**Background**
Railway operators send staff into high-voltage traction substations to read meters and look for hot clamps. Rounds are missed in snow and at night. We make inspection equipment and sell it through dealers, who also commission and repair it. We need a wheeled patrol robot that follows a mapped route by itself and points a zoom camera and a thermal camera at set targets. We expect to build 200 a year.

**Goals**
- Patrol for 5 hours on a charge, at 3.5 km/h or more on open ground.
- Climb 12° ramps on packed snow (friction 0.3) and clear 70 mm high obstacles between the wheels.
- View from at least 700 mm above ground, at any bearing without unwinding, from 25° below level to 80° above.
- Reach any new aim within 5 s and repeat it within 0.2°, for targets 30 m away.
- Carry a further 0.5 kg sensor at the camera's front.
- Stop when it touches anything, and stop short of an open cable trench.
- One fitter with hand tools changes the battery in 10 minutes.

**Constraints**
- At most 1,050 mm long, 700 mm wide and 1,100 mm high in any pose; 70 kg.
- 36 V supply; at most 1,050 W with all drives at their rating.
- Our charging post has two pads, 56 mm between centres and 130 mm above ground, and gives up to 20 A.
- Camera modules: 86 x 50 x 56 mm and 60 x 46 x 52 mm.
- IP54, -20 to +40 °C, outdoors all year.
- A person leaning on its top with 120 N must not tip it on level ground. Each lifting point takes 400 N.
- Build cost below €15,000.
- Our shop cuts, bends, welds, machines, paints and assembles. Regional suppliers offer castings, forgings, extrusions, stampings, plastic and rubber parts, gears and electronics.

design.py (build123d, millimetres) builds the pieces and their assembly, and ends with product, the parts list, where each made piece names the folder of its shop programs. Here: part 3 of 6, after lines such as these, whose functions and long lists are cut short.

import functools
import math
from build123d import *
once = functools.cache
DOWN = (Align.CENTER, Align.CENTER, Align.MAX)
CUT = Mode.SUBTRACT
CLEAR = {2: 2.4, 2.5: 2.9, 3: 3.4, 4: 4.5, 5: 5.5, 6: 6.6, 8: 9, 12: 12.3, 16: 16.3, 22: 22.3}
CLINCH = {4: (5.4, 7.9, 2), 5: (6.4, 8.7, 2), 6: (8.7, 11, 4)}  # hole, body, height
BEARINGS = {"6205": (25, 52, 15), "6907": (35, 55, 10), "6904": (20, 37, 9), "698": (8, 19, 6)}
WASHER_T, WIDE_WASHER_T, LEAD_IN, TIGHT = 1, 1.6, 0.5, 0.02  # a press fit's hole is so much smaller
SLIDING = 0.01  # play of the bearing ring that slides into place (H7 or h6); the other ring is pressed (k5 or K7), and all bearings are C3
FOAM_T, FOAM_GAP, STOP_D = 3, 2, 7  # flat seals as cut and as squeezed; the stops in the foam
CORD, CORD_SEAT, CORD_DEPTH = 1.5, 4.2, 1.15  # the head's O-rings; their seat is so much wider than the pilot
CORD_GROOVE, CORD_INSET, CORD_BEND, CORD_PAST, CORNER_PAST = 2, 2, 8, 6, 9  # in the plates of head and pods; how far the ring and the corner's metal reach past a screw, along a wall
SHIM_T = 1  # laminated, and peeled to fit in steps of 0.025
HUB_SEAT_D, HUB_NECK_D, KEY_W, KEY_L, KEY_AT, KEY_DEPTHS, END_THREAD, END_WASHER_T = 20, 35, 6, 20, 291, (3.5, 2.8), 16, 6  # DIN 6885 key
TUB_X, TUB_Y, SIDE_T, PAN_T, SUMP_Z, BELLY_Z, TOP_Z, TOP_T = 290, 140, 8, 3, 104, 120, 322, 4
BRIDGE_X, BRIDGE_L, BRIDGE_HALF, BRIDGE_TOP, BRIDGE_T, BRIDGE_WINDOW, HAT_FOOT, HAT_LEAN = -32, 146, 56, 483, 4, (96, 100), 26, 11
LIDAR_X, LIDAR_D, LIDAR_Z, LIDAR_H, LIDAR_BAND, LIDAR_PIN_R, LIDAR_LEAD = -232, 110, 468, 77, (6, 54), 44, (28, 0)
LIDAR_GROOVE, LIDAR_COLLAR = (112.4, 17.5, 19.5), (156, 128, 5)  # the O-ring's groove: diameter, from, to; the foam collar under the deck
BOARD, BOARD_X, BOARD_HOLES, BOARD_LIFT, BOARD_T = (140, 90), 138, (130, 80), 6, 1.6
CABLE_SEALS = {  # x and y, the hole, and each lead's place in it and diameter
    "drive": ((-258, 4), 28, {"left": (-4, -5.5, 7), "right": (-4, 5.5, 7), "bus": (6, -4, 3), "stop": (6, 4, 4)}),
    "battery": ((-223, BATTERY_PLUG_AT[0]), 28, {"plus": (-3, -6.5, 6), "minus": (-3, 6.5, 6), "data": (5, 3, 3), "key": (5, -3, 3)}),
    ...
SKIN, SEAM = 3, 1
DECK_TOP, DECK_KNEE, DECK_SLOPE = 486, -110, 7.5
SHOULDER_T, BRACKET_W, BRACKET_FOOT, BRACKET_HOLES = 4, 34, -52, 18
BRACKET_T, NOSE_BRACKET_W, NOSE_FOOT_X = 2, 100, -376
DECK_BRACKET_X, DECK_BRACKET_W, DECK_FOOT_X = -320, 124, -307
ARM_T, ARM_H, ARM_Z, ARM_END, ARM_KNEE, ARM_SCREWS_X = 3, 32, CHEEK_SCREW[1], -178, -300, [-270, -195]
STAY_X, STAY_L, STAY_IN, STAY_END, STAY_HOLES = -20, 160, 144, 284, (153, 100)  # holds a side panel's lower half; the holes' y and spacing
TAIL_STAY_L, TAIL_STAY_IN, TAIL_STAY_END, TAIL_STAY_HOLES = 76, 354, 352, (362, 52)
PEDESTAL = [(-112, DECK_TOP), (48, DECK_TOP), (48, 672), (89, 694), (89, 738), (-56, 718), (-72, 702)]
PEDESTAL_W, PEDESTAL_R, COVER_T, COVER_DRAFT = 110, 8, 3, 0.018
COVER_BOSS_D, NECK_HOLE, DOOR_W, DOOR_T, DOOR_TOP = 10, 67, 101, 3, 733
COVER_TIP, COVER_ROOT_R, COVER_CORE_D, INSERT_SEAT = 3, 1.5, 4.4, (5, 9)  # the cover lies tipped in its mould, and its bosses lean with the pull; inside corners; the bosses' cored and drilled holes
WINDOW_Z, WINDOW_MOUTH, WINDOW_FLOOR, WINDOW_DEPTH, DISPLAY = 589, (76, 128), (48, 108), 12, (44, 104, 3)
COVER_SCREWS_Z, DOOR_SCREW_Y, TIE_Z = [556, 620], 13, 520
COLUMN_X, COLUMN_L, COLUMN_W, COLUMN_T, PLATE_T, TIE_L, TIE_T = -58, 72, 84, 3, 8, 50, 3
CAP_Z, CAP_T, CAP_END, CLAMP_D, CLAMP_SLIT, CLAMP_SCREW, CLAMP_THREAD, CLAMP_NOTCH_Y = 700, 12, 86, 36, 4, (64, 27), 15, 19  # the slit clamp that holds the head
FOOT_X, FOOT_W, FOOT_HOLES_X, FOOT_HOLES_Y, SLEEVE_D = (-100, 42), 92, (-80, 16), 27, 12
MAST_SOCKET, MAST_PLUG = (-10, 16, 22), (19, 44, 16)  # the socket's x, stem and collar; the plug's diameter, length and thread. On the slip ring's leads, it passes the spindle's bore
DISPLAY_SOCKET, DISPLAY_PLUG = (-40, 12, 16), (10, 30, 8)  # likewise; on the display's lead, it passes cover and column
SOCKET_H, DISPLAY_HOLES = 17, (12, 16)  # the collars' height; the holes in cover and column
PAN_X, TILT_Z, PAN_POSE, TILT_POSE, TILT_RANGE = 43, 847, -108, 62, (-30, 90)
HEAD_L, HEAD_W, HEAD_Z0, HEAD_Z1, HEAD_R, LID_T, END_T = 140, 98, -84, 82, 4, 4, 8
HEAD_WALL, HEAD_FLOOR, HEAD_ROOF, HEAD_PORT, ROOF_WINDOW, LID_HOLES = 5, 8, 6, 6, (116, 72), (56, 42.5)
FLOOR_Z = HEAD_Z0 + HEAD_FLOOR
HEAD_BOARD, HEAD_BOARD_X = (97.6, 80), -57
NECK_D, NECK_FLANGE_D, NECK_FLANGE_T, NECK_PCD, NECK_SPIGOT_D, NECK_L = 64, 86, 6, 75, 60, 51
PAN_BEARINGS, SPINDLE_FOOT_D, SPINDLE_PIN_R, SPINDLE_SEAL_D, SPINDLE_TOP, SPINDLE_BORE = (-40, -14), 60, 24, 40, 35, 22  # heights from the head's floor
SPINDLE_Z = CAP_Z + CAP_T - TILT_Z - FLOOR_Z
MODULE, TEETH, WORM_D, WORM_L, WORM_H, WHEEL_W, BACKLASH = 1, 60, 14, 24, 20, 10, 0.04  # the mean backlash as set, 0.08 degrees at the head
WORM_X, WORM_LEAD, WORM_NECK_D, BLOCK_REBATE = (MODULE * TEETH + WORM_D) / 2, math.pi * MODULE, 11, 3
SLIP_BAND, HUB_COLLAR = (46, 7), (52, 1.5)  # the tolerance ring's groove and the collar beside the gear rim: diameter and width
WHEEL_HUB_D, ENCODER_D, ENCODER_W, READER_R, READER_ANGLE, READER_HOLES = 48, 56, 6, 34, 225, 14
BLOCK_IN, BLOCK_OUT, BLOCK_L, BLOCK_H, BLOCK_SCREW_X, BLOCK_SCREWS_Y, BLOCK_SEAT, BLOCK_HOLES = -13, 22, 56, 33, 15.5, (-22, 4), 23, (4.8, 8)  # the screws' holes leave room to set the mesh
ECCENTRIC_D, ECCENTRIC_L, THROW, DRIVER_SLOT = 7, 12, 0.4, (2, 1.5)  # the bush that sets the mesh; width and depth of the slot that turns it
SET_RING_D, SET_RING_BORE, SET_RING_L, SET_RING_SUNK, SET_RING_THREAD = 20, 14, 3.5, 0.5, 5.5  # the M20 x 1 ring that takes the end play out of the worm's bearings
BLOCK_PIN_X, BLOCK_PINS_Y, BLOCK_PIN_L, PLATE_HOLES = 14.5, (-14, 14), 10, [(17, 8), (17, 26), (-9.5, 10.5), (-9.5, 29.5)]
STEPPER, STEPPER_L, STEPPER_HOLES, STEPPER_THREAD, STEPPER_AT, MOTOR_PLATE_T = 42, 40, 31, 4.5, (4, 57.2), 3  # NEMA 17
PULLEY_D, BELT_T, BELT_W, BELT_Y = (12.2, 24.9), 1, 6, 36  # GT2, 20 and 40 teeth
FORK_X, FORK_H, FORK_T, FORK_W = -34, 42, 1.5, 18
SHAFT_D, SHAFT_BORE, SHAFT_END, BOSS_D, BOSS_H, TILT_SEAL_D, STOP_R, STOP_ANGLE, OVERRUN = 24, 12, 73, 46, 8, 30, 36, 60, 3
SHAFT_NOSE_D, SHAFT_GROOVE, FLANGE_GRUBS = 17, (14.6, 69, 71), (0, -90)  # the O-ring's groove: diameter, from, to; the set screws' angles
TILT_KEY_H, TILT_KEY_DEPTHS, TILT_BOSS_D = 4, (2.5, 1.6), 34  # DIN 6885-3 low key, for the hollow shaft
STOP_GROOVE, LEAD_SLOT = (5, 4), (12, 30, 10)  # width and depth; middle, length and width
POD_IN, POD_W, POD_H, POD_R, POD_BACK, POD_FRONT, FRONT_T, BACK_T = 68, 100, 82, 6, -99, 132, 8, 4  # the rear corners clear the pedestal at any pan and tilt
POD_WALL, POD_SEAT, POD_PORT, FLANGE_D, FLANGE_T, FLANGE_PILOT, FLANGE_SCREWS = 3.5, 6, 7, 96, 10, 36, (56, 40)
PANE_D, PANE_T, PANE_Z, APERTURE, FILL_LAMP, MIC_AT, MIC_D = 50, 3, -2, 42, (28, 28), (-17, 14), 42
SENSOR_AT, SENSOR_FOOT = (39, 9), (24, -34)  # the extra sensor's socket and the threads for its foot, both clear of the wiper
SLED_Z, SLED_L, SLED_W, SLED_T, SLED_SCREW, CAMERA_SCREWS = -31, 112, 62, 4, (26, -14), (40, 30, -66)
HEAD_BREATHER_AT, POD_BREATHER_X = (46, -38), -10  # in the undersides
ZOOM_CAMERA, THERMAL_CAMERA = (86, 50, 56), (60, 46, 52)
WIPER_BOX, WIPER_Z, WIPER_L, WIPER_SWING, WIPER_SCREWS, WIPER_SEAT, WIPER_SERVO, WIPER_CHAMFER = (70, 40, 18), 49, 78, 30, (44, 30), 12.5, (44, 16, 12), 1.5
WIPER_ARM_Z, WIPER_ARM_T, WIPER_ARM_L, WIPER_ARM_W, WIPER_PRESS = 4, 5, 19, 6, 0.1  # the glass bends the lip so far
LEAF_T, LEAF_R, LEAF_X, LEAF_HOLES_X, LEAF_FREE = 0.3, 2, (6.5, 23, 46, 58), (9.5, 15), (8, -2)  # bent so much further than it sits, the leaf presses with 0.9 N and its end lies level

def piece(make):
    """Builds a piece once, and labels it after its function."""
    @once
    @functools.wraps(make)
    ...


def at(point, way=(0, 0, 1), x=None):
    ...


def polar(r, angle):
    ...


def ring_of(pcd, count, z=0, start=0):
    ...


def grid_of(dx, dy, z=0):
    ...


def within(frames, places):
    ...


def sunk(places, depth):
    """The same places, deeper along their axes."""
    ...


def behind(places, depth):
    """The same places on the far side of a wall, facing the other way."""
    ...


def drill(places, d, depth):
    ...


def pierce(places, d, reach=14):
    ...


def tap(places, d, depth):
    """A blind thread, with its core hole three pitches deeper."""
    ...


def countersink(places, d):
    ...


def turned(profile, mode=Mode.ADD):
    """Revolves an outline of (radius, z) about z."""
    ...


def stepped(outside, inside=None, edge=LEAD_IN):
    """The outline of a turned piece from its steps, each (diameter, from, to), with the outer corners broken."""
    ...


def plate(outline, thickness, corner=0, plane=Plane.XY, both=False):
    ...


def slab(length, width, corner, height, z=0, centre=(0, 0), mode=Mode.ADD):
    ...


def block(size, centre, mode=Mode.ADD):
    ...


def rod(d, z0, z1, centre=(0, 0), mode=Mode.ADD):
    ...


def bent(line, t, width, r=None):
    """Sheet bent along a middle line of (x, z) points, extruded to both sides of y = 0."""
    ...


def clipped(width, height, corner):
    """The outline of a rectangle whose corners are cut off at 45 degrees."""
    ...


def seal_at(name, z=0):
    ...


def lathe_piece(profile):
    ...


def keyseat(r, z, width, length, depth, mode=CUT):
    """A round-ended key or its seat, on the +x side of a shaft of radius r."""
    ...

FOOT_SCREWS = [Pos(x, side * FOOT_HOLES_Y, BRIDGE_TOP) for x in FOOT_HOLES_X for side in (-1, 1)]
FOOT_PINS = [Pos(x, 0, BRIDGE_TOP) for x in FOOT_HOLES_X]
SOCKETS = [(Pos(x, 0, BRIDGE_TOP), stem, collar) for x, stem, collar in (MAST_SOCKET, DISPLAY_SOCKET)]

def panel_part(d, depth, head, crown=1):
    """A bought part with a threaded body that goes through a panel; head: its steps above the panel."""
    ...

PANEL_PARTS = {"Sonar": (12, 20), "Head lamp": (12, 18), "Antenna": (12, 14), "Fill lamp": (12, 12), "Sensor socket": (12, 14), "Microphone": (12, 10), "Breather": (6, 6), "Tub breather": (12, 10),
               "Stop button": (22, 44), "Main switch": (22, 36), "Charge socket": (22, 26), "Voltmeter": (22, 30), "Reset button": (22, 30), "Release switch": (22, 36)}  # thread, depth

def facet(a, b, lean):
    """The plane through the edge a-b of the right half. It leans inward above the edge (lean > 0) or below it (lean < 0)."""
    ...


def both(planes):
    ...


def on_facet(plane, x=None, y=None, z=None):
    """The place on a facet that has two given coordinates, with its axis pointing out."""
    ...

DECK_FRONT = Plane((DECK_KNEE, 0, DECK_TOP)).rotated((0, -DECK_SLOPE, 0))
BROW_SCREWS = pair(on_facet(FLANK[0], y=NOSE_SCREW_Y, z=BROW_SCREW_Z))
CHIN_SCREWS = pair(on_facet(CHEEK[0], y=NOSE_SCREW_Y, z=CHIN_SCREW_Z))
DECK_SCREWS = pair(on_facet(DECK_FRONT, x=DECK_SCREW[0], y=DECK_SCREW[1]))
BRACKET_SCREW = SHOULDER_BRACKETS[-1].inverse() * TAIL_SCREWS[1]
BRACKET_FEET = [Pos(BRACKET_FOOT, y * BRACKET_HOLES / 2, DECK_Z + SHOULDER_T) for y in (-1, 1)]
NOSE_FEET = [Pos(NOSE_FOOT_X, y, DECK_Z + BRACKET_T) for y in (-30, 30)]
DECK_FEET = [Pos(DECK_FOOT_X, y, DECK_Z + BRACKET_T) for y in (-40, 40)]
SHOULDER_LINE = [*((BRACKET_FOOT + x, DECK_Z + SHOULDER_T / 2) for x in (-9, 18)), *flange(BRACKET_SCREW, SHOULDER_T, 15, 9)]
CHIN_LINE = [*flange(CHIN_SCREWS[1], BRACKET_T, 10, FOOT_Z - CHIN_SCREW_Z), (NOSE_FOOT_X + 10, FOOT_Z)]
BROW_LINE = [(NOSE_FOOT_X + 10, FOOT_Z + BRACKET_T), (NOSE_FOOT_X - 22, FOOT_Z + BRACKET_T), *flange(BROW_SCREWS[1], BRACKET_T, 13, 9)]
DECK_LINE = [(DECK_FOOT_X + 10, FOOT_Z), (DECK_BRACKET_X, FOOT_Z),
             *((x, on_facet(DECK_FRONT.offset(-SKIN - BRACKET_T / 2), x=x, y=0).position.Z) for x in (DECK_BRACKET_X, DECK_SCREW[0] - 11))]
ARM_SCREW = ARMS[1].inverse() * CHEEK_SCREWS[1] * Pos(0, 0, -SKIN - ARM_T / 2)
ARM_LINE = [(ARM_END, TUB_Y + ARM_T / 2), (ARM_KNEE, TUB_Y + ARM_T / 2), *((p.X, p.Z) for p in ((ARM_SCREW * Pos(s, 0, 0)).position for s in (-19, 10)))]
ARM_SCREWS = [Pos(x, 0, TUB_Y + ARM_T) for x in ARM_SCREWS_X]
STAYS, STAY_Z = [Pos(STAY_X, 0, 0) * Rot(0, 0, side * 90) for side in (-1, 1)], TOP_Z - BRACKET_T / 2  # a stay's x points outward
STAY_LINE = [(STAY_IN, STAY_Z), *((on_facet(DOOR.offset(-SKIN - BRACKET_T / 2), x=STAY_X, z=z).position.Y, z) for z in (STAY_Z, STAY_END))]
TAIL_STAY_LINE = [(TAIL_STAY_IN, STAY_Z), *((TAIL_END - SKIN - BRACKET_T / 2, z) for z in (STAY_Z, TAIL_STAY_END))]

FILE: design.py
STAY_SCREWS, TAIL_STAY_SCREWS = (behind([Pos(x, k * spacing / 2, TOP_Z) for k in (-1, 1)], BRACKET_T) for x, spacing in (STAY_HOLES, TAIL_STAY_HOLES))
STAY_FEET = within(STAYS, STAY_SCREWS) + TAIL_STAY_SCREWS
COLLAR_SEAT = sunk([on_facet(DECK_FRONT.offset(-SKIN - LIDAR_COLLAR[2] / 2), x=LIDAR_X, y=0)], LIDAR_COLLAR[2] / 2)


def bracket(line, width, nuts, feet, t=BRACKET_T):
    with BuildPart() as part:
        bent(line, t, width)
        pierce(nuts, CLINCH[5][0])
        pierce(feet, CLEAR[4])
    return part.part


@piece
def make_shoulder_bracket():
    return bracket(SHOULDER_LINE, BRACKET_W, [BRACKET_SCREW], BRACKET_FEET, SHOULDER_T)


@piece
def make_chin_bracket():
    return bracket(CHIN_LINE, NOSE_BRACKET_W, CHIN_SCREWS, NOSE_FEET)


@piece
def make_brow_bracket():
    return bracket(BROW_LINE, NOSE_BRACKET_W, BROW_SCREWS, NOSE_FEET)


@piece
def make_deck_bracket():
    return bracket(DECK_LINE, DECK_BRACKET_W, DECK_SCREWS, DECK_FEET)


def stay(line, length, feet):
    with BuildPart() as part:
        bent(line, BRACKET_T, length)
        pierce(feet, CLEAR[4])
    return part.part


@piece
def make_panel_stay():
    return stay(STAY_LINE, STAY_L, STAY_SCREWS)


@piece
def make_tail_stay():
    return stay(TAIL_STAY_LINE, TAIL_STAY_L, TAIL_STAY_SCREWS)


@piece
def make_nose_arm():
    with BuildPart() as arm:
        bent(ARM_LINE, ARM_T, ARM_H)
        pierce([ARM_SCREW], CLINCH[5][0])
        pierce(ARM_SCREWS, CLEAR[5])
    return arm.part


# ================================================================ pedestal
FOOT_TOP = DECK_TOP + FOAM_GAP + PLATE_T  # the foot stands over the deck on sleeves, and squeezes its gasket on it
COLUMN_LINE = [(x, side * (COLUMN_W - COLUMN_T) / 2) for x, side in [(COLUMN_L, -1), (COLUMN_T / 2, -1), (COLUMN_T / 2, 1), (COLUMN_L, 1)]]
TIE_LINE = [(side * (COLUMN_W + TIE_T) / 2, z) for side, z in [(-1, -TIE_L), (-1, -TIE_T / 2), (1, -TIE_T / 2), (1, -TIE_L)]]
COLUMN = Pos(COLUMN_X, 0, (FOOT_TOP + CAP_Z) / 2) * Rot(90, 0, 0)  # the column's y points up
TIE = at((PEDESTAL[1][0] - DOOR_T, 0, TIE_Z), (1, 0, 0), (0, 1, 0))
CLAMP, CLAMP_JAW, SPINDLE_PIN = at((*CLAMP_SCREW, CAP_T / 2), (1, 0, 0)), CLAMP_SCREW[0] - PAN_X + CLAMP_SLIT / 2, Pos(-SPINDLE_PIN_R, 0, 0)
RAKE = facet((PEDESTAL[0][0], 0, DECK_TOP), (PEDESTAL[0][0], 1, DECK_TOP), math.degrees(math.atan2(PEDESTAL[-1][0] - PEDESTAL[0][0], PEDESTAL[-1][1] - DECK_TOP)))
WINDOW = on_facet(RAKE, y=0, z=WINDOW_Z)
COVER_BOSSES = [at((COLUMN_X, 0, z), (1, 0, 0)) for z in COVER_SCREWS_Z]
COVER_PULL = Vector(1, 0, 0).rotate(Axis.Y, -COVER_TIP)  # the way that the core leaves
DOOR_LINE = [(x - DOOR_T / 2, z) for x, z in [(PEDESTAL[1][0], DECK_TOP + 0.5), (PEDESTAL[2][0], PEDESTAL[2][1] + 1), (PEDESTAL[3][0], PEDESTAL[3][1] + 1), (PEDESTAL[3][0], DOOR_TOP)]]
LOW_DOOR_SCREWS = [at((PEDESTAL[1][0], y, TIE_Z), (1, 0, 0)) for y in (-DOOR_SCREW_Y, DOOR_SCREW_Y)]
TOP_DOOR_SCREWS = [at((CAP_END + DOOR_T, y, CAP_Z + CAP_T / 2), (1, 0, 0)) for y in (-DOOR_SCREW_Y, DOOR_SCREW_Y)]


@piece
def make_column():
    with BuildPart() as column:
        bent(COLUMN_LINE, COLUMN_T, CAP_Z - FOOT_TOP)
        pierce(within(COLUMN.inverse(), COVER_BOSSES), CLEAR[4])
        pierce([COLUMN.inverse() * at((COLUMN_X, 0, WINDOW_Z), (1, 0, 0))], DISPLAY_HOLES[1])
    return column.part


def foot_plate(t, screw_d, pin_d, socket_play):
    with BuildPart() as foot:
        slab(FOOT_X[1] - FOOT_X[0], FOOT_W, 5, t, centre=(sum(FOOT_X) / 2, 0))
        for places, d in ((FOOT_SCREWS, screw_d), (FOOT_PINS, pin_d), *(([place], collar + socket_play) for place, _, collar in SOCKETS)):
            drill(sunk(places, BRIDGE_TOP - t), d, t)
    return foot.part


@piece
def make_column_foot():
    return foot_plate(PLATE_T, CLEAR[6], 6 - TIGHT, 2)


@piece
def make_foot_gasket():
    return foot_plate(FOAM_T, SLEEVE_D - 0.5, 6, -1)  # it grips the sleeves and the sockets


@piece
def make_column_cap():
    front, half = COLUMN_X + 2, COLUMN_W / 2 + 2
    with BuildPart() as top:
        plate([(front, -half), (CAP_END, -half), (CAP_END, CLAMP_NOTCH_Y), (CLAMP_SCREW[0], CLAMP_NOTCH_Y), (CLAMP_SCREW[0], half), (front, half)], CAP_T, 2)
        rod(CLAMP_D, 0, CAP_T, (PAN_X, 0), CUT)
        block((CLAMP_SLIT, half, CAP_T), (PAN_X, half / 2, CAP_T / 2), CUT)
        drill([CLAMP], CLEAR[6], CLAMP_JAW)
        tap(sunk([CLAMP], CLAMP_JAW), 6, CLAMP_THREAD)
        drill([Pos(PAN_X, 0, CAP_T) * SPINDLE_PIN], 4 - TIGHT, CAP_T)
        drill(sunk(FOOT_SCREWS[2:], BRIDGE_TOP - CAP_T), 12, CAP_T)  # for the driver
        tap(within(Pos(0, 0, -CAP_Z), sunk(TOP_DOOR_SCREWS, DOOR_T)), 4, 10)
    return top.part


def round_socket(stem, collar, d, length):
    """A sealed socket: its stem behind the panel and its collar, each (diameter, length), and the thread for the plug's nut."""
    return lathe_piece(stepped([(stem[0], -stem[1], 0), (collar[0], 0, collar[1]), (d, collar[1], collar[1] + length)], edge=0.3))


def round_plug(outside, length, d, depth):
    return lathe_piece(stepped([(outside, 0, length / 2), (outside - 2, length / 2, length)], [(d, 0, depth + 1), (0, depth + 1, length)], 0.3))


@piece
def make_mast_socket():
    return round_socket((MAST_SOCKET[1], 16), (MAST_SOCKET[2], SOCKET_H), MAST_PLUG[2], 8)


@piece
def make_mast_plug():
    return round_plug(*MAST_PLUG, 8)


@piece
def make_display_socket():
    return round_socket((DISPLAY_SOCKET[1], 16), (DISPLAY_SOCKET[2], SOCKET_H), DISPLAY_PLUG[2], 8)


@piece
def make_display_plug():
    return round_plug(*DISPLAY_PLUG, 8)


@piece
def make_column_tie():
    with BuildPart() as tie:
        bent(TIE_LINE, TIE_T, 24)
        pierce([Pos(y, 0, 0) for y in (-DOOR_SCREW_Y, DOOR_SCREW_Y)], CLINCH[4][0])
    return tie.part

@once
def pedestal_skin(inset=0):
    """The cover's front, top and sides, run on to the rear; with an inset, the room inside."""
    foot, *_, tail, crown, brow = (Vector(p) for p in PEDESTAL)
    with BuildPart() as skin:
        with BuildSketch(Plane.XZ) as side:
            Polygon(foot + (foot - brow) / 5, (tail.X + 60, DECK_TOP - 43), tail + (tail - crown) * 0.4, crown, brow, align=None)
            fillet(side.vertices().sort_by_distance(crown)[:2], PEDESTAL_R + 2)
            if inset:
                offset(amount=-inset, kind=Kind.INTERSECTION)
        extrude(amount=PEDESTAL_W, both=True)
        for flank in both([Plane((tail.X, PEDESTAL_W / 2, 0), z_dir=(-COVER_DRAFT, 1, 0))]):
            split(bisect_by=flank.offset(-inset), keep=Keep.BOTTOM)
        fillet([e for e in skin.edges() if abs(e.center().Y) > 1 and e.center().Z > DECK_TOP and e.center().X < tail.X], PEDESTAL_R - inset)
        split(bisect_by=Plane((PEDESTAL[1][0], 0, DECK_TOP), z_dir=(COVER_DRAFT / 2, 0, 1)), keep=Keep.TOP)  # draft on the lower edge
    return skin.part


def window_recess(wall):
    """The display's recess; with a wall, its back."""
    slopes = [(mouth - floor) / 2 / WINDOW_DEPTH for mouth, floor in zip(WINDOW_MOUTH, WINDOW_FLOOR)]
    with BuildPart() as recess:
        for depth in (0, WINDOW_DEPTH + wall):
            with BuildSketch(WINDOW * Pos(0, 0, -depth)):
                RectangleRounded(*(mouth + 2 * (wall * math.hypot(1, slope) - depth * slope) for mouth, slope in zip(WINDOW_MOUTH, slopes)), 4 + wall)
        loft()
        fillet(recess.faces().sort_by(Plane(WINDOW).location.z_axis)[0].edges(), COVER_ROOT_R + wall)
    return recess.part


@once
def pedestal_outside():
    with BuildPart() as outside:
        add(pedestal_skin())
        add(window_recess(0), mode=CUT)
    return outside.part


def ahead_of_door(margin):
    """All that lies ahead of the cover's rear edge, to so far beyond the cover."""
    (front, _), (back, _), knee, shoulder, (tail, top) = PEDESTAL[:5]
    with BuildPart() as ahead:
        with BuildSketch(Plane.XZ) as side:
            Polygon((front - margin, DECK_TOP - margin), (back, DECK_TOP - margin), knee, shoulder, (tail, top + margin), (front - margin, top + margin), align=None)
            fillet(side.vertices().sort_by_distance(shoulder)[:1] + side.vertices().sort_by_distance(knee)[:1], PEDESTAL_R + 2)
        extrude(amount=PEDESTAL_W / 2 + margin, both=True)
    return ahead.part


@once
def cover_moulding():
    """The cover as it leaves the mould."""
    def roots(depth):
        """The edges of what stands on the inside of the front wall, or of the window's floor."""
        wall = RAKE.offset(-depth - COVER_T)
        face = next(f for f in cover.faces().filter_by(wall) if abs(wall.to_local_coords(f.center()).Z) < 0.01)
        return [edge for wire in face.inner_wires() for edge in wire.edges()]

    with BuildPart() as cover:
        add(pedestal_skin())
        add(pedestal_skin(COVER_T), mode=CUT)
        add(window_recess(COVER_T))
        fillet(roots(0), COVER_ROOT_R)
        middles = [at(boss.position, COVER_PULL) for boss in sunk(COVER_BOSSES, INSERT_SEAT[1] / 2)]
        lengths = [COLUMN_X + 1 - on_facet(RAKE.offset(-WINDOW_DEPTH), y=0, z=z).position.X for z in COVER_SCREWS_Z]
        bosses = list(zip(sunk(middles, -INSERT_SEAT[1] / 2 - 1), lengths))
        for boss, length in bosses:  # for the inserts; they stand on the back of the window's floor
            with Locations(boss):
                Cone(COVER_BOSS_D / 2 + 0.01 * length, COVER_BOSS_D / 2, length, align=DOWN)
        fillet(roots(WINDOW_DEPTH), COVER_ROOT_R / 2)
        for boss, length in bosses:
            with Locations(boss):
                Cone(COVER_CORE_D / 2 - 0.01 * length, COVER_CORE_D / 2, length - COVER_T, align=DOWN, mode=CUT)
        drill(sunk(COVER_BOSSES, -2), COVER_BOSS_D + 2, 2)  # their ends bear square on the column
        add(pedestal_outside(), mode=Mode.INTERSECT)
        add(ahead_of_door(5), mode=Mode.INTERSECT)
        pierce([at((WINDOW * Pos(0, 0, -WINDOW_DEPTH)).position, COVER_PULL)], DISPLAY_HOLES[0])
    return cover.part


@piece
def make_pedestal_cover():
    with BuildPart() as cover:
        add(cover_moulding())
        rod(NECK_HOLE, CAP_Z + 10, CAP_Z + 60, (PAN_X, 0), CUT)
        drill(COVER_BOSSES, *INSERT_SEAT)
        with Locations(*sunk(COVER_BOSSES, INSERT_SEAT[1])):  # the drill's point
            Cone(0, INSERT_SEAT[0] / 2, 0.3 * INSERT_SEAT[0], align=DOWN, mode=CUT)
    return cover.part


@piece
def make_pedestal_door():
    with BuildPart() as door:
        bent(DOOR_LINE, DOOR_T, DOOR_W)
        fillet(door.edges().filter_by(Axis.X).group_by(Axis.Z)[-1], 5)
        pierce(LOW_DOOR_SCREWS + TOP_DOOR_SCREWS, CLEAR[4], 8)
    return door.part


@piece
def make_display():
    with BuildPart() as display:
        slab(*DISPLAY[:2], 3, DISPLAY[2])
    return display.part


PAN_BORE, PAN_OUT, PAN_W = BEARINGS["6907"]
TILT_BORE, TILT_OUT, TILT_W = BEARINGS["6904"]
PAN_LOW, PAN_HIGH = PAN_BEARINGS
TEETH_Z0, TEETH_Z1, WHEEL_D = WORM_H - WHEEL_W / 2, WORM_H + WHEEL_W / 2, MODULE * (TEETH + 3)
HUB_TOP, BAND_Z = TEETH_Z1 + HUB_COLLAR[1], (WORM_H - SLIP_BAND[1] / 2, WORM_H + SLIP_BAND[1] / 2)
NECK = stepped([(NECK_D, -NECK_L, -HEAD_FLOOR - NECK_FLANGE_T), (NECK_FLANGE_D, -HEAD_FLOOR - NECK_FLANGE_T, -HEAD_FLOOR), (NECK_SPIGOT_D - 0.05, -HEAD_FLOOR, 0)],
               [(PAN_OUT, -NECK_L, PAN_LOW - 2.1), (PAN_OUT + 3, PAN_LOW - 2.1, PAN_LOW), (PAN_OUT, PAN_LOW, PAN_HIGH + PAN_W), (PAN_OUT - 6, PAN_HIGH + PAN_W, 0)])
SPINDLE = stepped([(CLAMP_D - 0.03, SPINDLE_Z - CAP_T, SPINDLE_Z), (SPINDLE_FOOT_D, SPINDLE_Z, -NECK_L - 2), (SPINDLE_SEAL_D, -NECK_L - 2, PAN_LOW), (PAN_BORE - SLIDING, PAN_LOW, TEETH_Z1 - 4),
                   (PAN_BORE - 2.2, TEETH_Z1 - 4, TEETH_Z1 - 1), (PAN_BORE, TEETH_Z1 - 1, SPINDLE_TOP)], [(SPINDLE_BORE + 0.1, SPINDLE_Z - CAP_T, SPINDLE_TOP)])
PAN_SPACER_L = PAN_HIGH - PAN_LOW - PAN_W
SPINDLE_SPACER = stepped([(SPINDLE_SEAL_D, 0, PAN_SPACER_L)], [(PAN_BORE + 0.1, 0, PAN_SPACER_L)], 0.3)
NECK_SPACER = stepped([(PAN_OUT - 0.1, 0, PAN_SPACER_L)], [(PAN_OUT - 6, 0, PAN_SPACER_L)], 0.3)
RIM_SEAT = [(SLIP_BAND[0], *BAND_Z), (WHEEL_HUB_D, BAND_Z[1], TEETH_Z1), (HUB_COLLAR[0], TEETH_Z1, HUB_TOP)]
# Each hub stands on a bearing's inner ring over a shim, which is peeled until the throat lies within 0.03 of the worm's plane.
PAN_HUB_Z, TILT_HUB = PAN_HIGH + PAN_W + SHIM_T, (BOSS_H + SHIM_T, TEETH_Z1 + 9)
PAN_WHEEL = stepped([(SPINDLE_SEAL_D + 1, PAN_HUB_Z, 0.5), (WHEEL_HUB_D, 0.5, BAND_Z[0]), *RIM_SEAT], [(PAN_BORE + 0.02, PAN_HUB_Z, HUB_TOP)], 0.4)
TILT_WHEEL = stepped([(WHEEL_HUB_D, TILT_HUB[0], BAND_Z[0]), *RIM_SEAT, (TILT_BOSS_D, HUB_TOP, TILT_HUB[1])], [(TILT_BORE + 0.01, *TILT_HUB)], 0.4)
PAN_GRUB_Z, TILT_GRUB_Z, FLAT, FLAT_W = 4.7, TEETH_Z1 + 4.5, 0.8, 8
NECK_SCREWS = behind(ring_of(NECK_PCD, 4, -HEAD_FLOOR, 45), NECK_FLANGE_T)
SLIP_RING_SCREWS = ring_of(28, 2, SPINDLE_TOP + 2, 90)
FORK_LINE = [(FORK_X - 18, FORK_T / 2), (FORK_X, FORK_T / 2), (FORK_X, FORK_H), (7, FORK_H)]
FORK_SCREWS = [Pos(FORK_X - 11, y, FORK_T) for y in (-4.5, 4.5)]
READER = Rot(0, 0, READER_ANGLE) * Pos(READER_R, 0, 0)
READER_SCREWS = [READER * Pos(2.5, y * READER_HOLES / 2, 4) for y in (-1, 1)]


def radial(r, z, angle=0):
    return Rot(0, 0, angle) * at((r, 0, z), (1, 0, 0))


@piece
def make_neck():
    with BuildPart() as neck:
        turned(NECK)
        drill(NECK_SCREWS, CLEAR[4], NECK_FLANGE_T)
    return neck.part


@piece
def make_spindle():
    with BuildPart() as spindle:
        turned(SPINDLE)
        block((10, 20, FLAT_W), (PAN_BORE / 2 - FLAT + 5, 0, PAN_GRUB_Z), CUT)
        drill([Pos(0, 0, -NECK_L - 2) * SPINDLE_PIN], 4 + TIGHT, -NECK_L - 2 - SPINDLE_Z)
        tap(sunk(SLIP_RING_SCREWS, 2), 2.5, 5)
    return spindle.part


@piece
def make_spindle_spacer():
    return lathe_piece(SPINDLE_SPACER)


@piece
def make_neck_spacer():
    return lathe_piece(NECK_SPACER)


@piece
def make_lock_nut():
    with BuildPart() as nut:
        turned([(PAN_BORE / 2, 0), (22, 0), (26, 2.5), (26, 8), (PAN_BORE / 2, 8)])
        with PolarLocations(26, 4):
            Box(4, 5, 20, mode=CUT)
    return nut.part


@piece
def make_slip_ring():
    with BuildPart() as ring:
        turned(stepped([(SPINDLE_BORE, -32, 0), (34, 0, 2)], [(0, -32, -26), (14.1, -26, -1), (8.1, -1, 2)], 0))
        pierce(sunk(SLIP_RING_SCREWS, SPINDLE_TOP), CLEAR[2.5], 4)
    return ring.part


@piece
def make_slip_ring_rotor():
    with BuildPart() as rotor:
        turned(stepped([(14, -25.9, -1.1), (8, -1.1, 10)], edge=0))
        for y in (-1, 1):
            block((10, 4, 6), (0, y * 5, 7), CUT)
    return rotor.part


@piece
def make_slip_ring_fork():
    with BuildPart() as fork:
        bent(FORK_LINE, FORK_T, FORK_W)
        slab(20, 6.2, 1, 6, FORK_H - 3, (5.8, 0), CUT)
        pierce(FORK_SCREWS, CLEAR[3])
    return fork.part


# ---------------------------------------------------------------- worm drive, the same on both axes (z along the wheel's axis, the worm at +x)
WORM = at((WORM_X, 0, WORM_H), (0, 1, 0), (-1, 0, 0))  # its x points to the wheel
STEPPER_FACE = at((WORM_X + STEPPER_AT[0], BLOCK_L / 2, STEPPER_AT[1]), (0, 1, 0), (-1, 0, 0))
JOURNAL_D, WORM_SEAT_D, WORM_BEARING_W = BEARINGS["698"]
WORM_BEARINGS, WORM_MOUTH = [2 - BLOCK_L / 2, BLOCK_L / 2 - SET_RING_SUNK - SET_RING_L - WORM_BEARING_W], WORM * Pos(0, 0, BLOCK_L / 2)
SET_RING = stepped([(SET_RING_D, 0, SET_RING_L)], [(SET_RING_BORE, 0, SET_RING_L)], 0.3)
ECCENTRIC = stepped([(ECCENTRIC_D - 0.02, 0, ECCENTRIC_L)], edge=0.3)
WORM_BLANK = stepped([(JOURNAL_D, WORM_BEARINGS[0], WORM_BEARINGS[0] + WORM_BEARING_W), (WORM_NECK_D, WORM_BEARINGS[0] + WORM_BEARING_W, -WORM_L / 2), (WORM_D + 2 * MODULE, -WORM_L / 2, WORM_L / 2),
                      (WORM_NECK_D, WORM_L / 2, WORM_BEARINGS[1]), (JOURNAL_D, WORM_BEARINGS[1], BELT_Y + 10)], edge=0.3)
WORM_GAP = WORM_LEAD / 2 + BACKLASH / 2 - 2.5 * MODULE * math.tan(math.radians(20))  # at the root
BLOCK_SCREWS = [Pos(WORM_X + BLOCK_SCREW_X, y, BLOCK_SEAT) for y in BLOCK_SCREWS_Y]
# The block swings on the first dowel. An eccentric bush on the second moves the worm 0.2 in or out, where the parts stray by 0.12. It is turned until the pair just runs free
# at its tightest place, and the screws are tightened. The bush locks itself, so both dowels take the tooth forces.
BLOCK_PINS = [Pos(WORM_X + BLOCK_PIN_X, y, 0) for y in BLOCK_PINS_Y]
PLATE_SCREWS = [at((WORM_X + x, BLOCK_L / 2 + MOTOR_PLATE_T, z), (0, 1, 0)) for x, z in PLATE_HOLES]
STEPPER_SCREWS = within(STEPPER_FACE, grid_of(STEPPER_HOLES, STEPPER_HOLES, MOTOR_PLATE_T))
MOTOR_PLATE = at((0, BLOCK_L / 2, 0), (0, 1, 0), (-1, 0, 0))


def gap_flank(z, depth, side):
    """The point of a tooth gap that the worm's flank cuts, z off the middle plane and so deep past the pitch line."""
    pitch_r, slope, rise = MODULE * TEETH / 2, math.tan(math.radians(20)), WORM_LEAD / 2 / math.pi
    reach = WORM_D / 2 + depth
    r = math.hypot(reach, z)
    along = rise * math.atan2(z, reach) + side * ((WORM_LEAD + BACKLASH) / 4 - (r - WORM_D / 2) * slope)
    touch = depth / (side * slope * reach / r + rise * z / r ** 2)  # there the flank's normal passes through the pitch point
    return polar(math.hypot(pitch_r - depth, touch), math.degrees(math.atan2(touch, pitch_r - depth) - (touch - along) / pitch_r))


@piece
def make_gear_rim():
    """A throated worm wheel: its teeth wrap the worm, and bear along a line."""
    with BuildPart() as gap:
        for z in [k * (WHEEL_W + 0.4) / 4 for k in range(-2, 3)]:
            tip, root = -1.4 * MODULE, math.sqrt((WORM_D / 2 + 1.5 * MODULE) ** 2 - z ** 2) - WORM_D / 2
            with BuildSketch(Plane.XY.offset(WORM_H + z)):
                with BuildLine():
                    for side in (-1, 1):
                        ThreePointArc(*(gap_flank(z, depth, side) for depth in (root, (root + tip) / 2, tip)))
                    for depth in (root, tip):
                        Line(gap_flank(z, depth, -1), gap_flank(z, depth, 1))
                make_face()
        loft()
    with BuildPart() as rim:
        turned(stepped([(WHEEL_D, TEETH_Z0, TEETH_Z1)], [(WHEEL_HUB_D + 0.02, TEETH_Z0, TEETH_Z1)], 0))
        with Locations((0, 0, WORM_H)):
            Torus(WORM_X, WORM_D / 2 - MODULE, mode=CUT)
        with PolarLocations(0, TEETH):
            add(gap.part, mode=CUT)
    return rim.part


@piece
def make_tolerance_ring():
    """The slip clutch under the gear rim."""
    with BuildPart() as ring:
        turned(stepped([(WHEEL_HUB_D + 3 * TIGHT, *BAND_Z)], [(SLIP_BAND[0] - 2 * TIGHT, *BAND_Z)], 0))
        block((10, 1, WHEEL_W), (-WHEEL_HUB_D / 2, 0, WORM_H), CUT)
    return ring.part


@piece
def make_pan_wheel():
    with BuildPart() as wheel:
        turned(PAN_WHEEL)
        drill([radial(WHEEL_HUB_D / 2, PAN_GRUB_Z)], 4, 10)
    return wheel.part


@piece
def make_tilt_wheel():
    with BuildPart() as wheel:
        turned(TILT_WHEEL)
        block((2 * TILT_KEY_DEPTHS[1], KEY_W, 40), (TILT_BORE / 2, 0, WORM_H), CUT)
        drill([radial(TILT_BOSS_D / 2, TILT_GRUB_Z, 180)], 4, 10)
    return wheel.part


@piece
def make_worm():
    root, deep = WORM_D / 2 - 1.25 * MODULE, 2.6 * MODULE
    wide = WORM_GAP / 2 + deep * math.tan(math.radians(20))
    with BuildPart() as turn:
        with BuildLine():
            Helix(WORM_LEAD, WORM_LEAD, root)
        with BuildSketch(Plane.XZ):
            Polygon((root, -WORM_GAP / 2), (root + deep, -wide), (root + deep, wide), (root, WORM_GAP / 2), align=None)
        sweep(is_frenet=True)
    with BuildPart() as worm:
        turned(WORM_BLANK)
        for k in range(-5, 4):
            add(Pos(0, 0, (k + 0.5) * WORM_LEAD) * turn.part, mode=CUT)
    return worm.part


@piece
def make_worm_block():
    with BuildPart() as part:
        block((BLOCK_OUT - BLOCK_IN, BLOCK_L, BLOCK_H), (WORM_X + (BLOCK_IN + BLOCK_OUT) / 2, 0, BLOCK_H / 2))
        rod(WHEEL_D + 2, 0, BLOCK_H, mode=CUT)
        block((2 * BLOCK_REBATE, BLOCK_L, 2 * BLOCK_REBATE), (WORM_X + BLOCK_OUT, 0, 0), CUT)  # clears the head's screw port
        drill([WORM_MOUTH], WORM_SEAT_D + SLIDING, BLOCK_L - 2)
        drill([WORM_MOUTH], WORM_SEAT_D - 4, BLOCK_L)
        drill([WORM_MOUTH], SET_RING_D, SET_RING_THREAD)
        drill(BLOCK_SCREWS, BLOCK_HOLES[0], BLOCK_H)
        drill(sunk(BLOCK_SCREWS, -BLOCK_H), BLOCK_HOLES[1], BLOCK_H)
        pivot, bush = sunk(BLOCK_PINS, -BLOCK_H)
        drill([pivot], 4 + TIGHT, BLOCK_H)
        drill([pivot], 5, BLOCK_H - BLOCK_PIN_L)
        drill([bush], BLOCK_HOLES[1], BLOCK_H - BLOCK_PIN_L)
        with BuildSketch(BLOCK_PINS[1]):
            SlotCenterToCenter(2 * THROW, ECCENTRIC_D, rotation=90)
        extrude(amount=BLOCK_PIN_L, mode=CUT)
        tap(sunk(PLATE_SCREWS, MOTOR_PLATE_T), 3, 6)
    return part.part


def driver_slot(z):
    block((DRIVER_SLOT[0], 2 * SET_RING_D, 2 * DRIVER_SLOT[1]), (0, 0, z), CUT)


@piece
def make_eccentric_bush():
    with BuildPart() as bush:
        turned(ECCENTRIC)
        rod(4 + TIGHT, 0, ECCENTRIC_L, (0, -THROW), CUT)
        driver_slot(ECCENTRIC_L)
    return bush.part


@piece
def make_set_ring():
    """Run in on the near bearing's outer ring until the worm has no end play, and set in threadlocker. The motor plate touches neither."""
    with BuildPart() as ring:
        turned(SET_RING)
        driver_slot(SET_RING_L)
    return ring.part


@piece
def make_motor_plate():
    x, z = -WORM_X - STEPPER_AT[0], STEPPER_AT[1]
    to_plate = MOTOR_PLATE.inverse()
    with BuildPart() as part:
        slab(STEPPER, z + STEPPER / 2 - BLOCK_REBATE, 6, MOTOR_PLATE_T, centre=(x, (z + STEPPER / 2 + BLOCK_REBATE) / 2))
        pierce([to_plate * WORM_MOUTH], WORM_SEAT_D - 4)
        pierce(within(to_plate, PLATE_SCREWS), CLEAR[3])
        countersink(within(to_plate, PLATE_SCREWS), 3)
        with BuildSketch():  # slots, to tension the belt
            with Locations((x, z)):
                SlotCenterToCenter(2, 22.4, rotation=90)
                with GridLocations(STEPPER_HOLES, STEPPER_HOLES, 2, 2):
                    SlotCenterToCenter(2, CLEAR[3], rotation=90)
        extrude(amount=MOTOR_PLATE_T, mode=CUT)
    return part.part


@piece
def make_stepper():
    with BuildPart() as motor:
        with Locations((0, 0, -STEPPER_L / 2)):
            Box(STEPPER, STEPPER, STEPPER_L)
        chamfer(motor.edges().filter_by(Axis.Z), 3.5)
        rod(22, 0, 2)
        rod(5.1, -STEPPER_L + 2, 2, mode=CUT)
        rod(23, -STEPPER_L + 8, -8, mode=CUT)
        drill(grid_of(STEPPER_HOLES, STEPPER_HOLES), 3, STEPPER_THREAD)
    return motor.part


@piece
def make_stepper_rotor():
    return lathe_piece(stepped([(5, -STEPPER_L + 3, -STEPPER_L + 8.1), (22, -STEPPER_L + 8.1, -8.1), (5, -8.1, 18)], edge=0.3))


PULLEY_HUB_D, PULLEY_GRUB_Z = (13, 20), BELT_W / 2 + 4


def pulley(k, bore):
    """A toothed pulley at its tooth tips, with two flanges and a hub for the set screw."""
    d, half = PULLEY_D[k], BELT_W / 2 + 0.3
    with BuildPart() as part:
        turned(stepped([(d + 3, -half - 0.8, -half), (d, -half, half), (d + 3, half, half + 0.8), (PULLEY_HUB_D[k], half + 0.8, 10)], [(bore, -half - 0.8, 10)], 0))
        drill([radial(PULLEY_HUB_D[k] / 2, PULLEY_GRUB_Z)], 3, PULLEY_HUB_D[k] / 2)
    return part.part


@piece
def make_motor_pulley():
    return pulley(0, 5)


@piece
def make_worm_pulley():
    return pulley(1, JOURNAL_D)


@piece
def make_belt():
    small, large = Vector(-STEPPER_AT[0], STEPPER_AT[1] - WORM_H), Vector(0, 0)
    way = small.normalized()
    lean = math.degrees(math.asin((PULLEY_D[1] - PULLEY_D[0]) / 2 / small.length))
    with BuildPart() as belt:
        with BuildSketch():
            for extra, mode in ((BELT_T, Mode.ADD), (0, CUT)):
                r0, r1 = (d / 2 + extra for d in PULLEY_D)
                a, b = (way.rotate(Axis.Z, k * (90 - lean)) for k in (-1, 1))
                with BuildLine():
                    ThreePointArc(small + a * r0, small + way * r0, small + b * r0)
                    Line(small + b * r0, large + b * r1)
                    ThreePointArc(large + b * r1, large - way * r1, large + a * r1)
                    Line(large + a * r1, small + a * r0)
                make_face(mode=mode)
        extrude(amount=BELT_W / 2, both=True)
    return belt.part


@piece
def make_encoder_ring():
    return lathe_piece(stepped([(ENCODER_D, TEETH_Z0 - ENCODER_W, TEETH_Z0)], [(WHEEL_HUB_D + 0.05, TEETH_Z0 - ENCODER_W, TEETH_Z0)], 0))


@piece
def make_encoder_head():
    with BuildPart() as reader:
        block((11, READER_HOLES + 7, 4), (0.5, 0, 2))
        block((4, 10, TEETH_Z0 - 1), (ENCODER_D / 2 + 2.6 - READER_R, 0, (TEETH_Z0 - 1) / 2))
        pierce(within(READER.inverse(), READER_SCREWS), CLEAR[3])
    return reader.part


# ================================================================ head body and tilt joint
FLOOR = Pos(0, 0, FLOOR_Z)
END_PLATES = {side: at((0, side * HEAD_W / 2, 0), (0, -side, 0), (0, 0, 1)) for side in (-1, 1)}  # x up, z inward
HEAD_PORTS = [(x * (HEAD_L / 2 - HEAD_PORT), z) for x in (-1, 1) for z in (HEAD_Z0 + HEAD_PORT, HEAD_Z1 - HEAD_PORT)]
END_SCREWS = behind([Pos(z, x, 0) for x, z in HEAD_PORTS], END_T)
FLANGE_Y, BODY_HALF = POD_IN - FLANGE_T, HEAD_W / 2
# Bearing, shim, hub, the shaft's collar, shim and bearing lie face to face between the end plates. The second shim is peeled until the bearings have no end play;
# 40 K of warmth then frees 0.02, where the mesh bears 0.08.
HUB_Y, SHOULDER_Y, TILT_KEY_AT = TILT_HUB[1] - BODY_HALF, BODY_HALF - BOSS_H - SHIM_T, WORM_H + 1 - BODY_HALF
TILT_SHAFT = stepped([(SHAFT_NOSE_D, -SHAFT_END, -FLANGE_Y), (TILT_BORE - SLIDING, -FLANGE_Y, HUB_Y), (SHAFT_D, HUB_Y, SHOULDER_Y),
                      (TILT_BORE - SLIDING, SHOULDER_Y, FLANGE_Y), (SHAFT_NOSE_D, FLANGE_Y, SHAFT_END)], [(SHAFT_BORE, -SHAFT_END, SHAFT_END)], 0.4)  # the pod flanges stop on its outer shoulders
LID_SCREWS = [Pos(k * LID_HOLES[0], side * LID_HOLES[1], 0) for k in (-1, 0, 1) for side in (-1, 1)]
POD_FLANGE = stepped([(FLANGE_D, 0, FLANGE_T), (FLANGE_PILOT - 0.05, FLANGE_T, SHAFT_END - FLANGE_Y)], [(SHAFT_NOSE_D + 0.02, 0, SHAFT_END - FLANGE_Y)])
FLANGE_HOLES = behind(grid_of(*FLANGE_SCREWS), -4.5)
STOP_PIN = Pos(*polar(STOP_R, STOP_ANGLE), 0)
HEAD_MIDDLE, HEAD_SEAM = (HEAD_Z0 + HEAD_Z1) / 2, (HEAD_Z1 - HEAD_Z0, HEAD_L, HEAD_PORT)
HEAD_BREATHER = at((*HEAD_BREATHER_AT, HEAD_Z0), (0, 0, -1))


def cord_line(seam, grow=0):
    """What an O-ring encloses on a plate: it runs along the walls and inside the corner screws. seam: the plate's sizes, and its screws' distance from the edges."""
    width, height, port = seam
    with BuildSketch() as inside:
        Polygon(*clipped(width - 2 * CORD_INSET, height - 2 * CORD_INSET, 2 * (port - CORD_INSET) + CORD_PAST), align=None)
        fillet(inside.vertices(), CORD_BEND)
        if grow:
            offset(amount=grow)
    return inside.sketch


def cord_groove(seam, place):
    """The plate seats metal on metal, so its screws don't bend it. The ring is squeezed 0.35 with 1 N a mm, which bows a plate by 0.07 at most."""
    with BuildSketch(place) as groove:
        add(cord_line(seam, CORD_GROOVE / 2))
        add(cord_line(seam, -CORD_GROOVE / 2), mode=CUT)
    extrude(groove.sketch, -CORD_DEPTH, mode=CUT)


def laid_cord(seam):
    path = cord_line(seam).face().outer_wire()
    side = path.edges().sort_by(SortBy.LENGTH)[-1]
    with BuildPart() as ring:
        with BuildSketch(Plane(side @ 0, z_dir=side % 0)):
            Circle(CORD / 2)
        sweep(path=path)
    return ring.part


def head_section():
    with BuildSketch() as room:
        with Locations((0, (FLOOR_Z + HEAD_Z1 - HEAD_ROOF) / 2)):
            Rectangle(HEAD_L - 2 * HEAD_WALL, HEAD_Z1 - HEAD_ROOF - FLOOR_Z)
        with Locations((0, HEAD_MIDDLE)):
            Polygon(*clipped(HEAD_L, HEAD_Z1 - HEAD_Z0, 2 * HEAD_PORT + CORNER_PAST), align=None, mode=Mode.INTERSECT)
    with BuildSketch() as section:
        with Locations((0, HEAD_MIDDLE)):
            RectangleRounded(HEAD_L, HEAD_Z1 - HEAD_Z0, HEAD_R)
        add(room.sketch, mode=CUT)
        with Locations(*[((HEAD_BOARD_X + 4 - HEAD_L / 2 + 2) / 2, z * (HEAD_BOARD[1] / 2 + 0.5)) for z in (-1, 1)]):  # guides for the board
            Rectangle(HEAD_BOARD_X + 4 + HEAD_L / 2 - 2, 5)
        with Locations((HEAD_BOARD_X + BOARD_T / 2, 0)):
            Rectangle(BOARD_T + 0.5, HEAD_BOARD[1] + 0.8, mode=CUT)
    return section.sketch


def stop_groove():
    """Radius and end angles of the groove in the drive end plate: the tilt range and the overrun, less the pin's play."""
    return STOP_R, [90 - STOP_ANGLE - angle - k * (OVERRUN - 0.8) for angle, k in zip(TILT_RANGE, (-1, 1))]


@piece
def make_head_body():
    with BuildPart() as body:
        extrude(Plane.XZ * head_section(), BODY_HALF, both=True)
        slab(*ROOF_WINDOW, 8, -2 * HEAD_ROOF, HEAD_Z1, mode=CUT)
        drill(sunk(LID_SCREWS, -HEAD_Z1), 4, 2 * HEAD_ROOF)
        drill([HEAD_BREATHER], 6, HEAD_FLOOR)
        drill([FLOOR], NECK_SPIGOT_D, HEAD_FLOOR)
        drill(behind([FLOOR], HEAD_FLOOR), NECK_SPIGOT_D + CORD_SEAT, CORD_DEPTH)
        drill(within(FLOOR, ring_of(NECK_PCD, 4, 0, 45) + sunk(BLOCK_SCREWS, BLOCK_SEAT)), 4, HEAD_FLOOR)
        drill(within(FLOOR, BLOCK_PINS), 4 - TIGHT, HEAD_FLOOR)
        drill(within(FLOOR, sunk(FORK_SCREWS, FORK_T) + sunk(READER_SCREWS, 4)), 3, HEAD_FLOOR)
        tap([at((x, side * BODY_HALF, z), (0, side, 0)) for x, z in HEAD_PORTS for side in (-1, 1)], 4, 10)
    return body.part


@piece
def make_head_o_ring():
    return laid_cord(HEAD_SEAM)


@piece
def make_lid_gasket():
    with BuildPart() as gasket:
        slab(HEAD_L - 2 * HEAD_R, HEAD_W + END_T, HEAD_R, FOAM_T)
        slab(*ROOF_WINDOW, 8, FOAM_T, mode=CUT)
        pierce(LID_SCREWS, STOP_D)
    return gasket.part


def end_plate(drive):
    seat, r = BOSS_H - TILT_W, (TILT_OUT - TIGHT) / 2
    with BuildPart() as part:
        slab(HEAD_Z1 - HEAD_Z0, HEAD_L, HEAD_R, END_T, -END_T, (HEAD_MIDDLE, 0))
        cord_groove(HEAD_SEAM, Pos(HEAD_MIDDLE, 0, 0))
        rod(BOSS_D, 0, BOSS_H)
        turned([(0, -END_T), (TILT_BORE / 2 + 1, -END_T), (TILT_BORE / 2 + 1, seat - 5.5), (TILT_SEAL_D / 2, seat - 5.5), (TILT_SEAL_D / 2, seat), (r, seat),
                (r, BOSS_H - LEAD_IN), (r + LEAD_IN, BOSS_H), (0, BOSS_H)], CUT)
        drill(END_SCREWS, CLEAR[4], END_T)
        countersink(END_SCREWS, 4)
        if drive:
            drill(sunk(BLOCK_SCREWS, BLOCK_SEAT), 4, END_T)
            drill(BLOCK_PINS, 4 - TIGHT, END_T)
            drill(sunk(READER_SCREWS, 4), 3, END_T)
            r, (start, end) = stop_groove()
            with BuildSketch(Plane.XY.offset(-END_T)):
                SlotArc(Edge.make_circle(r, start_angle=end, end_angle=start), STOP_GROOVE[0])
            extrude(amount=STOP_GROOVE[1], mode=CUT)
    return part.part


@piece
def make_drive_end_plate():
    return end_plate(True)


@piece
def make_idle_end_plate():
    return end_plate(False)


@piece
def make_head_lid():
    with BuildPart() as lid:
        slab(HEAD_L + 2, HEAD_W + 2 * END_T, HEAD_R, LID_T)
        drill(sunk(LID_SCREWS, -LID_T), CLEAR[4], LID_T)
        countersink(sunk(LID_SCREWS, -LID_T), 4)
    return lid.part


@piece
def make_head_board():
    with BuildPart() as board:
        slab(*HEAD_BOARD, 1, BOARD_T)
    return board.part


@piece
def make_tilt_shaft():
    with BuildPart() as shaft:
        turned(TILT_SHAFT)
        keyseat(TILT_BORE / 2, TILT_KEY_AT, KEY_W, KEY_L, TILT_KEY_DEPTHS[0])
        block((10, 20, FLAT_W), (FLAT - TILT_BORE / 2 - 5, 0, TILT_GRUB_Z - HEAD_W / 2), CUT)
        for end in (-1, 1):
            block((10, 20, FLAT_W), (FLAT - SHAFT_NOSE_D / 2 - 5, 0, end * (FLANGE_Y + FLANGE_T / 2)), CUT)
            block((20, 10, FLAT_W), (0, end * (SHAFT_NOSE_D / 2 - FLAT + 5), end * (FLANGE_Y + FLANGE_T / 2)), CUT)
            d, *faces = SHAFT_GROOVE
            turned([(r, end * z) for r, z in stepped([(SHAFT_D, *faces)], [(d, *faces)], 0)], CUT)
        with BuildSketch(Plane((0, 0, LEAD_SLOT[0]), x_dir=(0, 0, 1), z_dir=(1, 0, 0))):
            SlotOverall(*LEAD_SLOT[1:])  # the pods' leads enter here
        extrude(amount=SHAFT_D, mode=CUT)
    return shaft.part


@piece
def make_tilt_key():
    with BuildPart() as key:
        keyseat((TILT_BORE + TILT_KEY_H) / 2 - TILT_KEY_DEPTHS[0], TILT_KEY_AT, KEY_W, KEY_L, TILT_KEY_H / 2, Mode.ADD)
    return key.part


@piece
def make_pod_flange():
    with BuildPart() as part:
        turned(POD_FLANGE)
        drill(FLANGE_HOLES, CLEAR[4], FLANGE_T)
        drill(behind(grid_of(*FLANGE_SCREWS), 0), 7.5, 4.5)
        for angle in FLANGE_GRUBS:
            drill([radial(FLANGE_D / 2, FLANGE_T / 2, angle)], 5.5, FLANGE_D / 2 - 20)
            drill([radial(20, FLANGE_T / 2, angle)], 5, 13)
        drill([STOP_PIN * Pos(0, 0, FLANGE_T)], 4 - TIGHT, FLANGE_T)
    return part.part


# ================================================================ pods (x along the line of sight, from the tilt axis; y from the pod's middle)
POD_PORTS = grid_of(POD_W - 2 * POD_PORT, POD_H - 2 * POD_PORT)
PLATES_X = (POD_BACK + BACK_T, POD_FRONT - FRONT_T)
POD_SEAM, POD_BREATHER = (POD_W, POD_H, POD_PORT), at((POD_BREATHER_X, 0, -POD_H / 2), (0, 0, -1))
FRONT, BACK = at((PLATES_X[1], 0, 0), (1, 0, 0), (0, 1, 0)), at((PLATES_X[0], 0, 0), (-1, 0, 0), (0, -1, 0))  # on the plates: y up, z outward
PANE = Pos(0, PANE_Z, FRONT_T)
FILL_LAMPS = [Pos(k * FILL_LAMP[0], FILL_LAMP[1], FRONT_T) for k in (-1, 1)]
SENSOR_PORT, SENSOR_HOLES = Pos(*SENSOR_AT, FRONT_T), [Pos(k * SENSOR_FOOT[0], SENSOR_FOOT[1], FRONT_T) for k in (-1, 1)]
MICROPHONE = Pos(-MIC_AT[0], MIC_AT[1], BACK_T)
SLED_LINE = [(-SLED_L, SLED_Z - SLED_T / 2), (-SLED_T / 2, SLED_Z - SLED_T / 2), (-SLED_T / 2, SLED_SCREW[1] + 6)]
SLED = Pos(PLATES_X[1], 0, 0)
SLED_SCREWS = [at((-SLED_T, k * SLED_SCREW[0], SLED_SCREW[1]), (-1, 0, 0)) for k in (-1, 1)]
CAMERA_FEET = behind(within(Pos(CAMERA_SCREWS[2], 0, SLED_Z), grid_of(*CAMERA_SCREWS[:2])), 0)
WIPER_HOUSING = Pos(POD_FRONT - WIPER_BOX[0] / 2, 0, POD_H / 2)
WIPER_HOUSING_SCREWS = within(Pos(-6, 0, WIPER_SEAT), grid_of(*WIPER_SCREWS))
WIPER_AXIS = at((POD_FRONT, 0, WIPER_Z), (1, 0, 0), (0, 0, -1))  # x points down the arm
SERVO_SCREWS = [Pos(0, k * 5.5, 0) for k in (-1, 1)]
LEAF_LINE = [(x, WIPER_ARM_Z + LEAF_T / 2 + WIPER_ARM_T * (k < 2)) for k, x in enumerate(LEAF_X)]

LEAF_SCREWS = [Pos(x, 0, WIPER_ARM_Z + WIPER_ARM_T + LEAF_T) for x in LEAF_HOLES_X]
WIPER_LEAD = WIPER_HOUSING * seal_at("wiper")


def pod_section(side):
    """The wall toward the head is thicker, for the flange's screws."""
    with BuildSketch() as room:
        with Locations((side * (POD_SEAT - POD_WALL) / 2, 0)):
            Rectangle(POD_W - POD_WALL - POD_SEAT, POD_H - 2 * POD_WALL)
        Polygon(*clipped(POD_W, POD_H, 2 * POD_PORT + CORNER_PAST), align=None, mode=Mode.INTERSECT)
    with BuildSketch() as section:
        RectangleRounded(POD_W, POD_H, POD_R)
        add(room.sketch, mode=CUT)
    return section.sketch


def pod_tube(side):
    seat = at((0, -side * POD_W / 2, 0), (0, -side, 0), (1, 0, 0))
    with BuildPart() as tube:
        extrude(Plane.YZ.offset(PLATES_X[0]) * pod_section(side), PLATES_X[1] - PLATES_X[0])
        drill([seat], FLANGE_PILOT, POD_SEAT)
        drill([seat], FLANGE_PILOT + CORD_SEAT, CORD_DEPTH)
        drill(within(seat, grid_of(*FLANGE_SCREWS)), 4, POD_SEAT)
        tap(within([FRONT, BACK], POD_PORTS), 4, 10)
        drill([POD_BREATHER], 6, POD_WALL)
        if side > 0:
            drill(within(WIPER_HOUSING, sunk(WIPER_HOUSING_SCREWS, WIPER_SEAT)), 3, POD_WALL)
            drill([WIPER_LEAD], CABLE_SEALS["wiper"][1], POD_WALL)
    return tube.part


@piece
def make_camera_pod():
    return pod_tube(1)


@piece
def make_thermal_pod():
    return pod_tube(-1)


@piece
def make_pod_o_ring():
    return laid_cord(POD_SEAM)


@piece
def make_breather():
    return panel_part(*PANEL_PARTS["Breather"], [(10, 0, 4)])


@piece
def make_tub_breather():
    return panel_part(*PANEL_PARTS["Tub breather"], [(17, 0, 6)])


def front_plate(lamps):
    with BuildPart() as part:
        slab(POD_W, POD_H, POD_R, FRONT_T)
        cord_groove(POD_SEAM, Rot(180, 0, 0))
        drill([PANE], PANE_D + 0.3, PANE_T)
        drill([PANE], APERTURE, FRONT_T)
        drill(sunk(POD_PORTS, -FRONT_T), CLEAR[4], FRONT_T)
        countersink(sunk(POD_PORTS, -FRONT_T), 4)
        drill([Pos(k * SLED_SCREW[0], SLED_SCREW[1], FRONT_T) for k in (-1, 1)], 3, FRONT_T)
        if lamps:
            drill([*FILL_LAMPS, SENSOR_PORT], 12, FRONT_T)
            tap(SENSOR_HOLES, 4, 5)
    return part.part


@piece
def make_camera_front():
    return front_plate(True)


@piece
def make_thermal_front():
    return front_plate(False)


def back_plate(microphone):
    with BuildPart() as part:
        slab(POD_W, POD_H, POD_R, BACK_T)
        cord_groove(POD_SEAM, Rot(180, 0, 0))
        pierce(POD_PORTS, CLEAR[4])
        if microphone:
            pierce([MICROPHONE], CLEAR[12])
    return part.part


@piece
def make_camera_back():
    return back_plate(False)


@piece
def make_thermal_back():
    return back_plate(True)


@piece
def make_camera_sled():
    with BuildPart() as sled:
        bent(SLED_LINE, SLED_T, SLED_W)
        drill([at((0, 0, PANE_Z), (1, 0, 0))], APERTURE + 2, SLED_T)  # clears the lens, and leaves the bend whole
        pierce(SLED_SCREWS + CAMERA_FEET, CLEAR[3], 2 * SLED_T + 2)
    return sled.part


def camera(size, lens_d):
    with BuildPart() as part:
        block(size, (CAMERA_SCREWS[2], 0, SLED_Z + size[2] / 2))
        with Locations(at((-3, 0, PANE_Z), (1, 0, 0))):
            Cylinder(lens_d / 2, -3 - CAMERA_SCREWS[2], align=DOWN)
            Cone(lens_d / 2 - 8, lens_d / 2 - 2, 4, align=DOWN, mode=CUT)
        drill(CAMERA_FEET, 3, 6)
    return part.part


@piece
def make_zoom_camera():
    return camera(ZOOM_CAMERA, 40)


@piece
def make_thermal_camera():
    return camera(THERMAL_CAMERA, 38)


@piece
def make_glass_window():
    return lathe_piece(stepped([(PANE_D, -PANE_T, 0)], edge=0.3))


@piece
def make_germanium_window():
    return lathe_piece(stepped([(PANE_D, -PANE_T, 0)], edge=0.3))
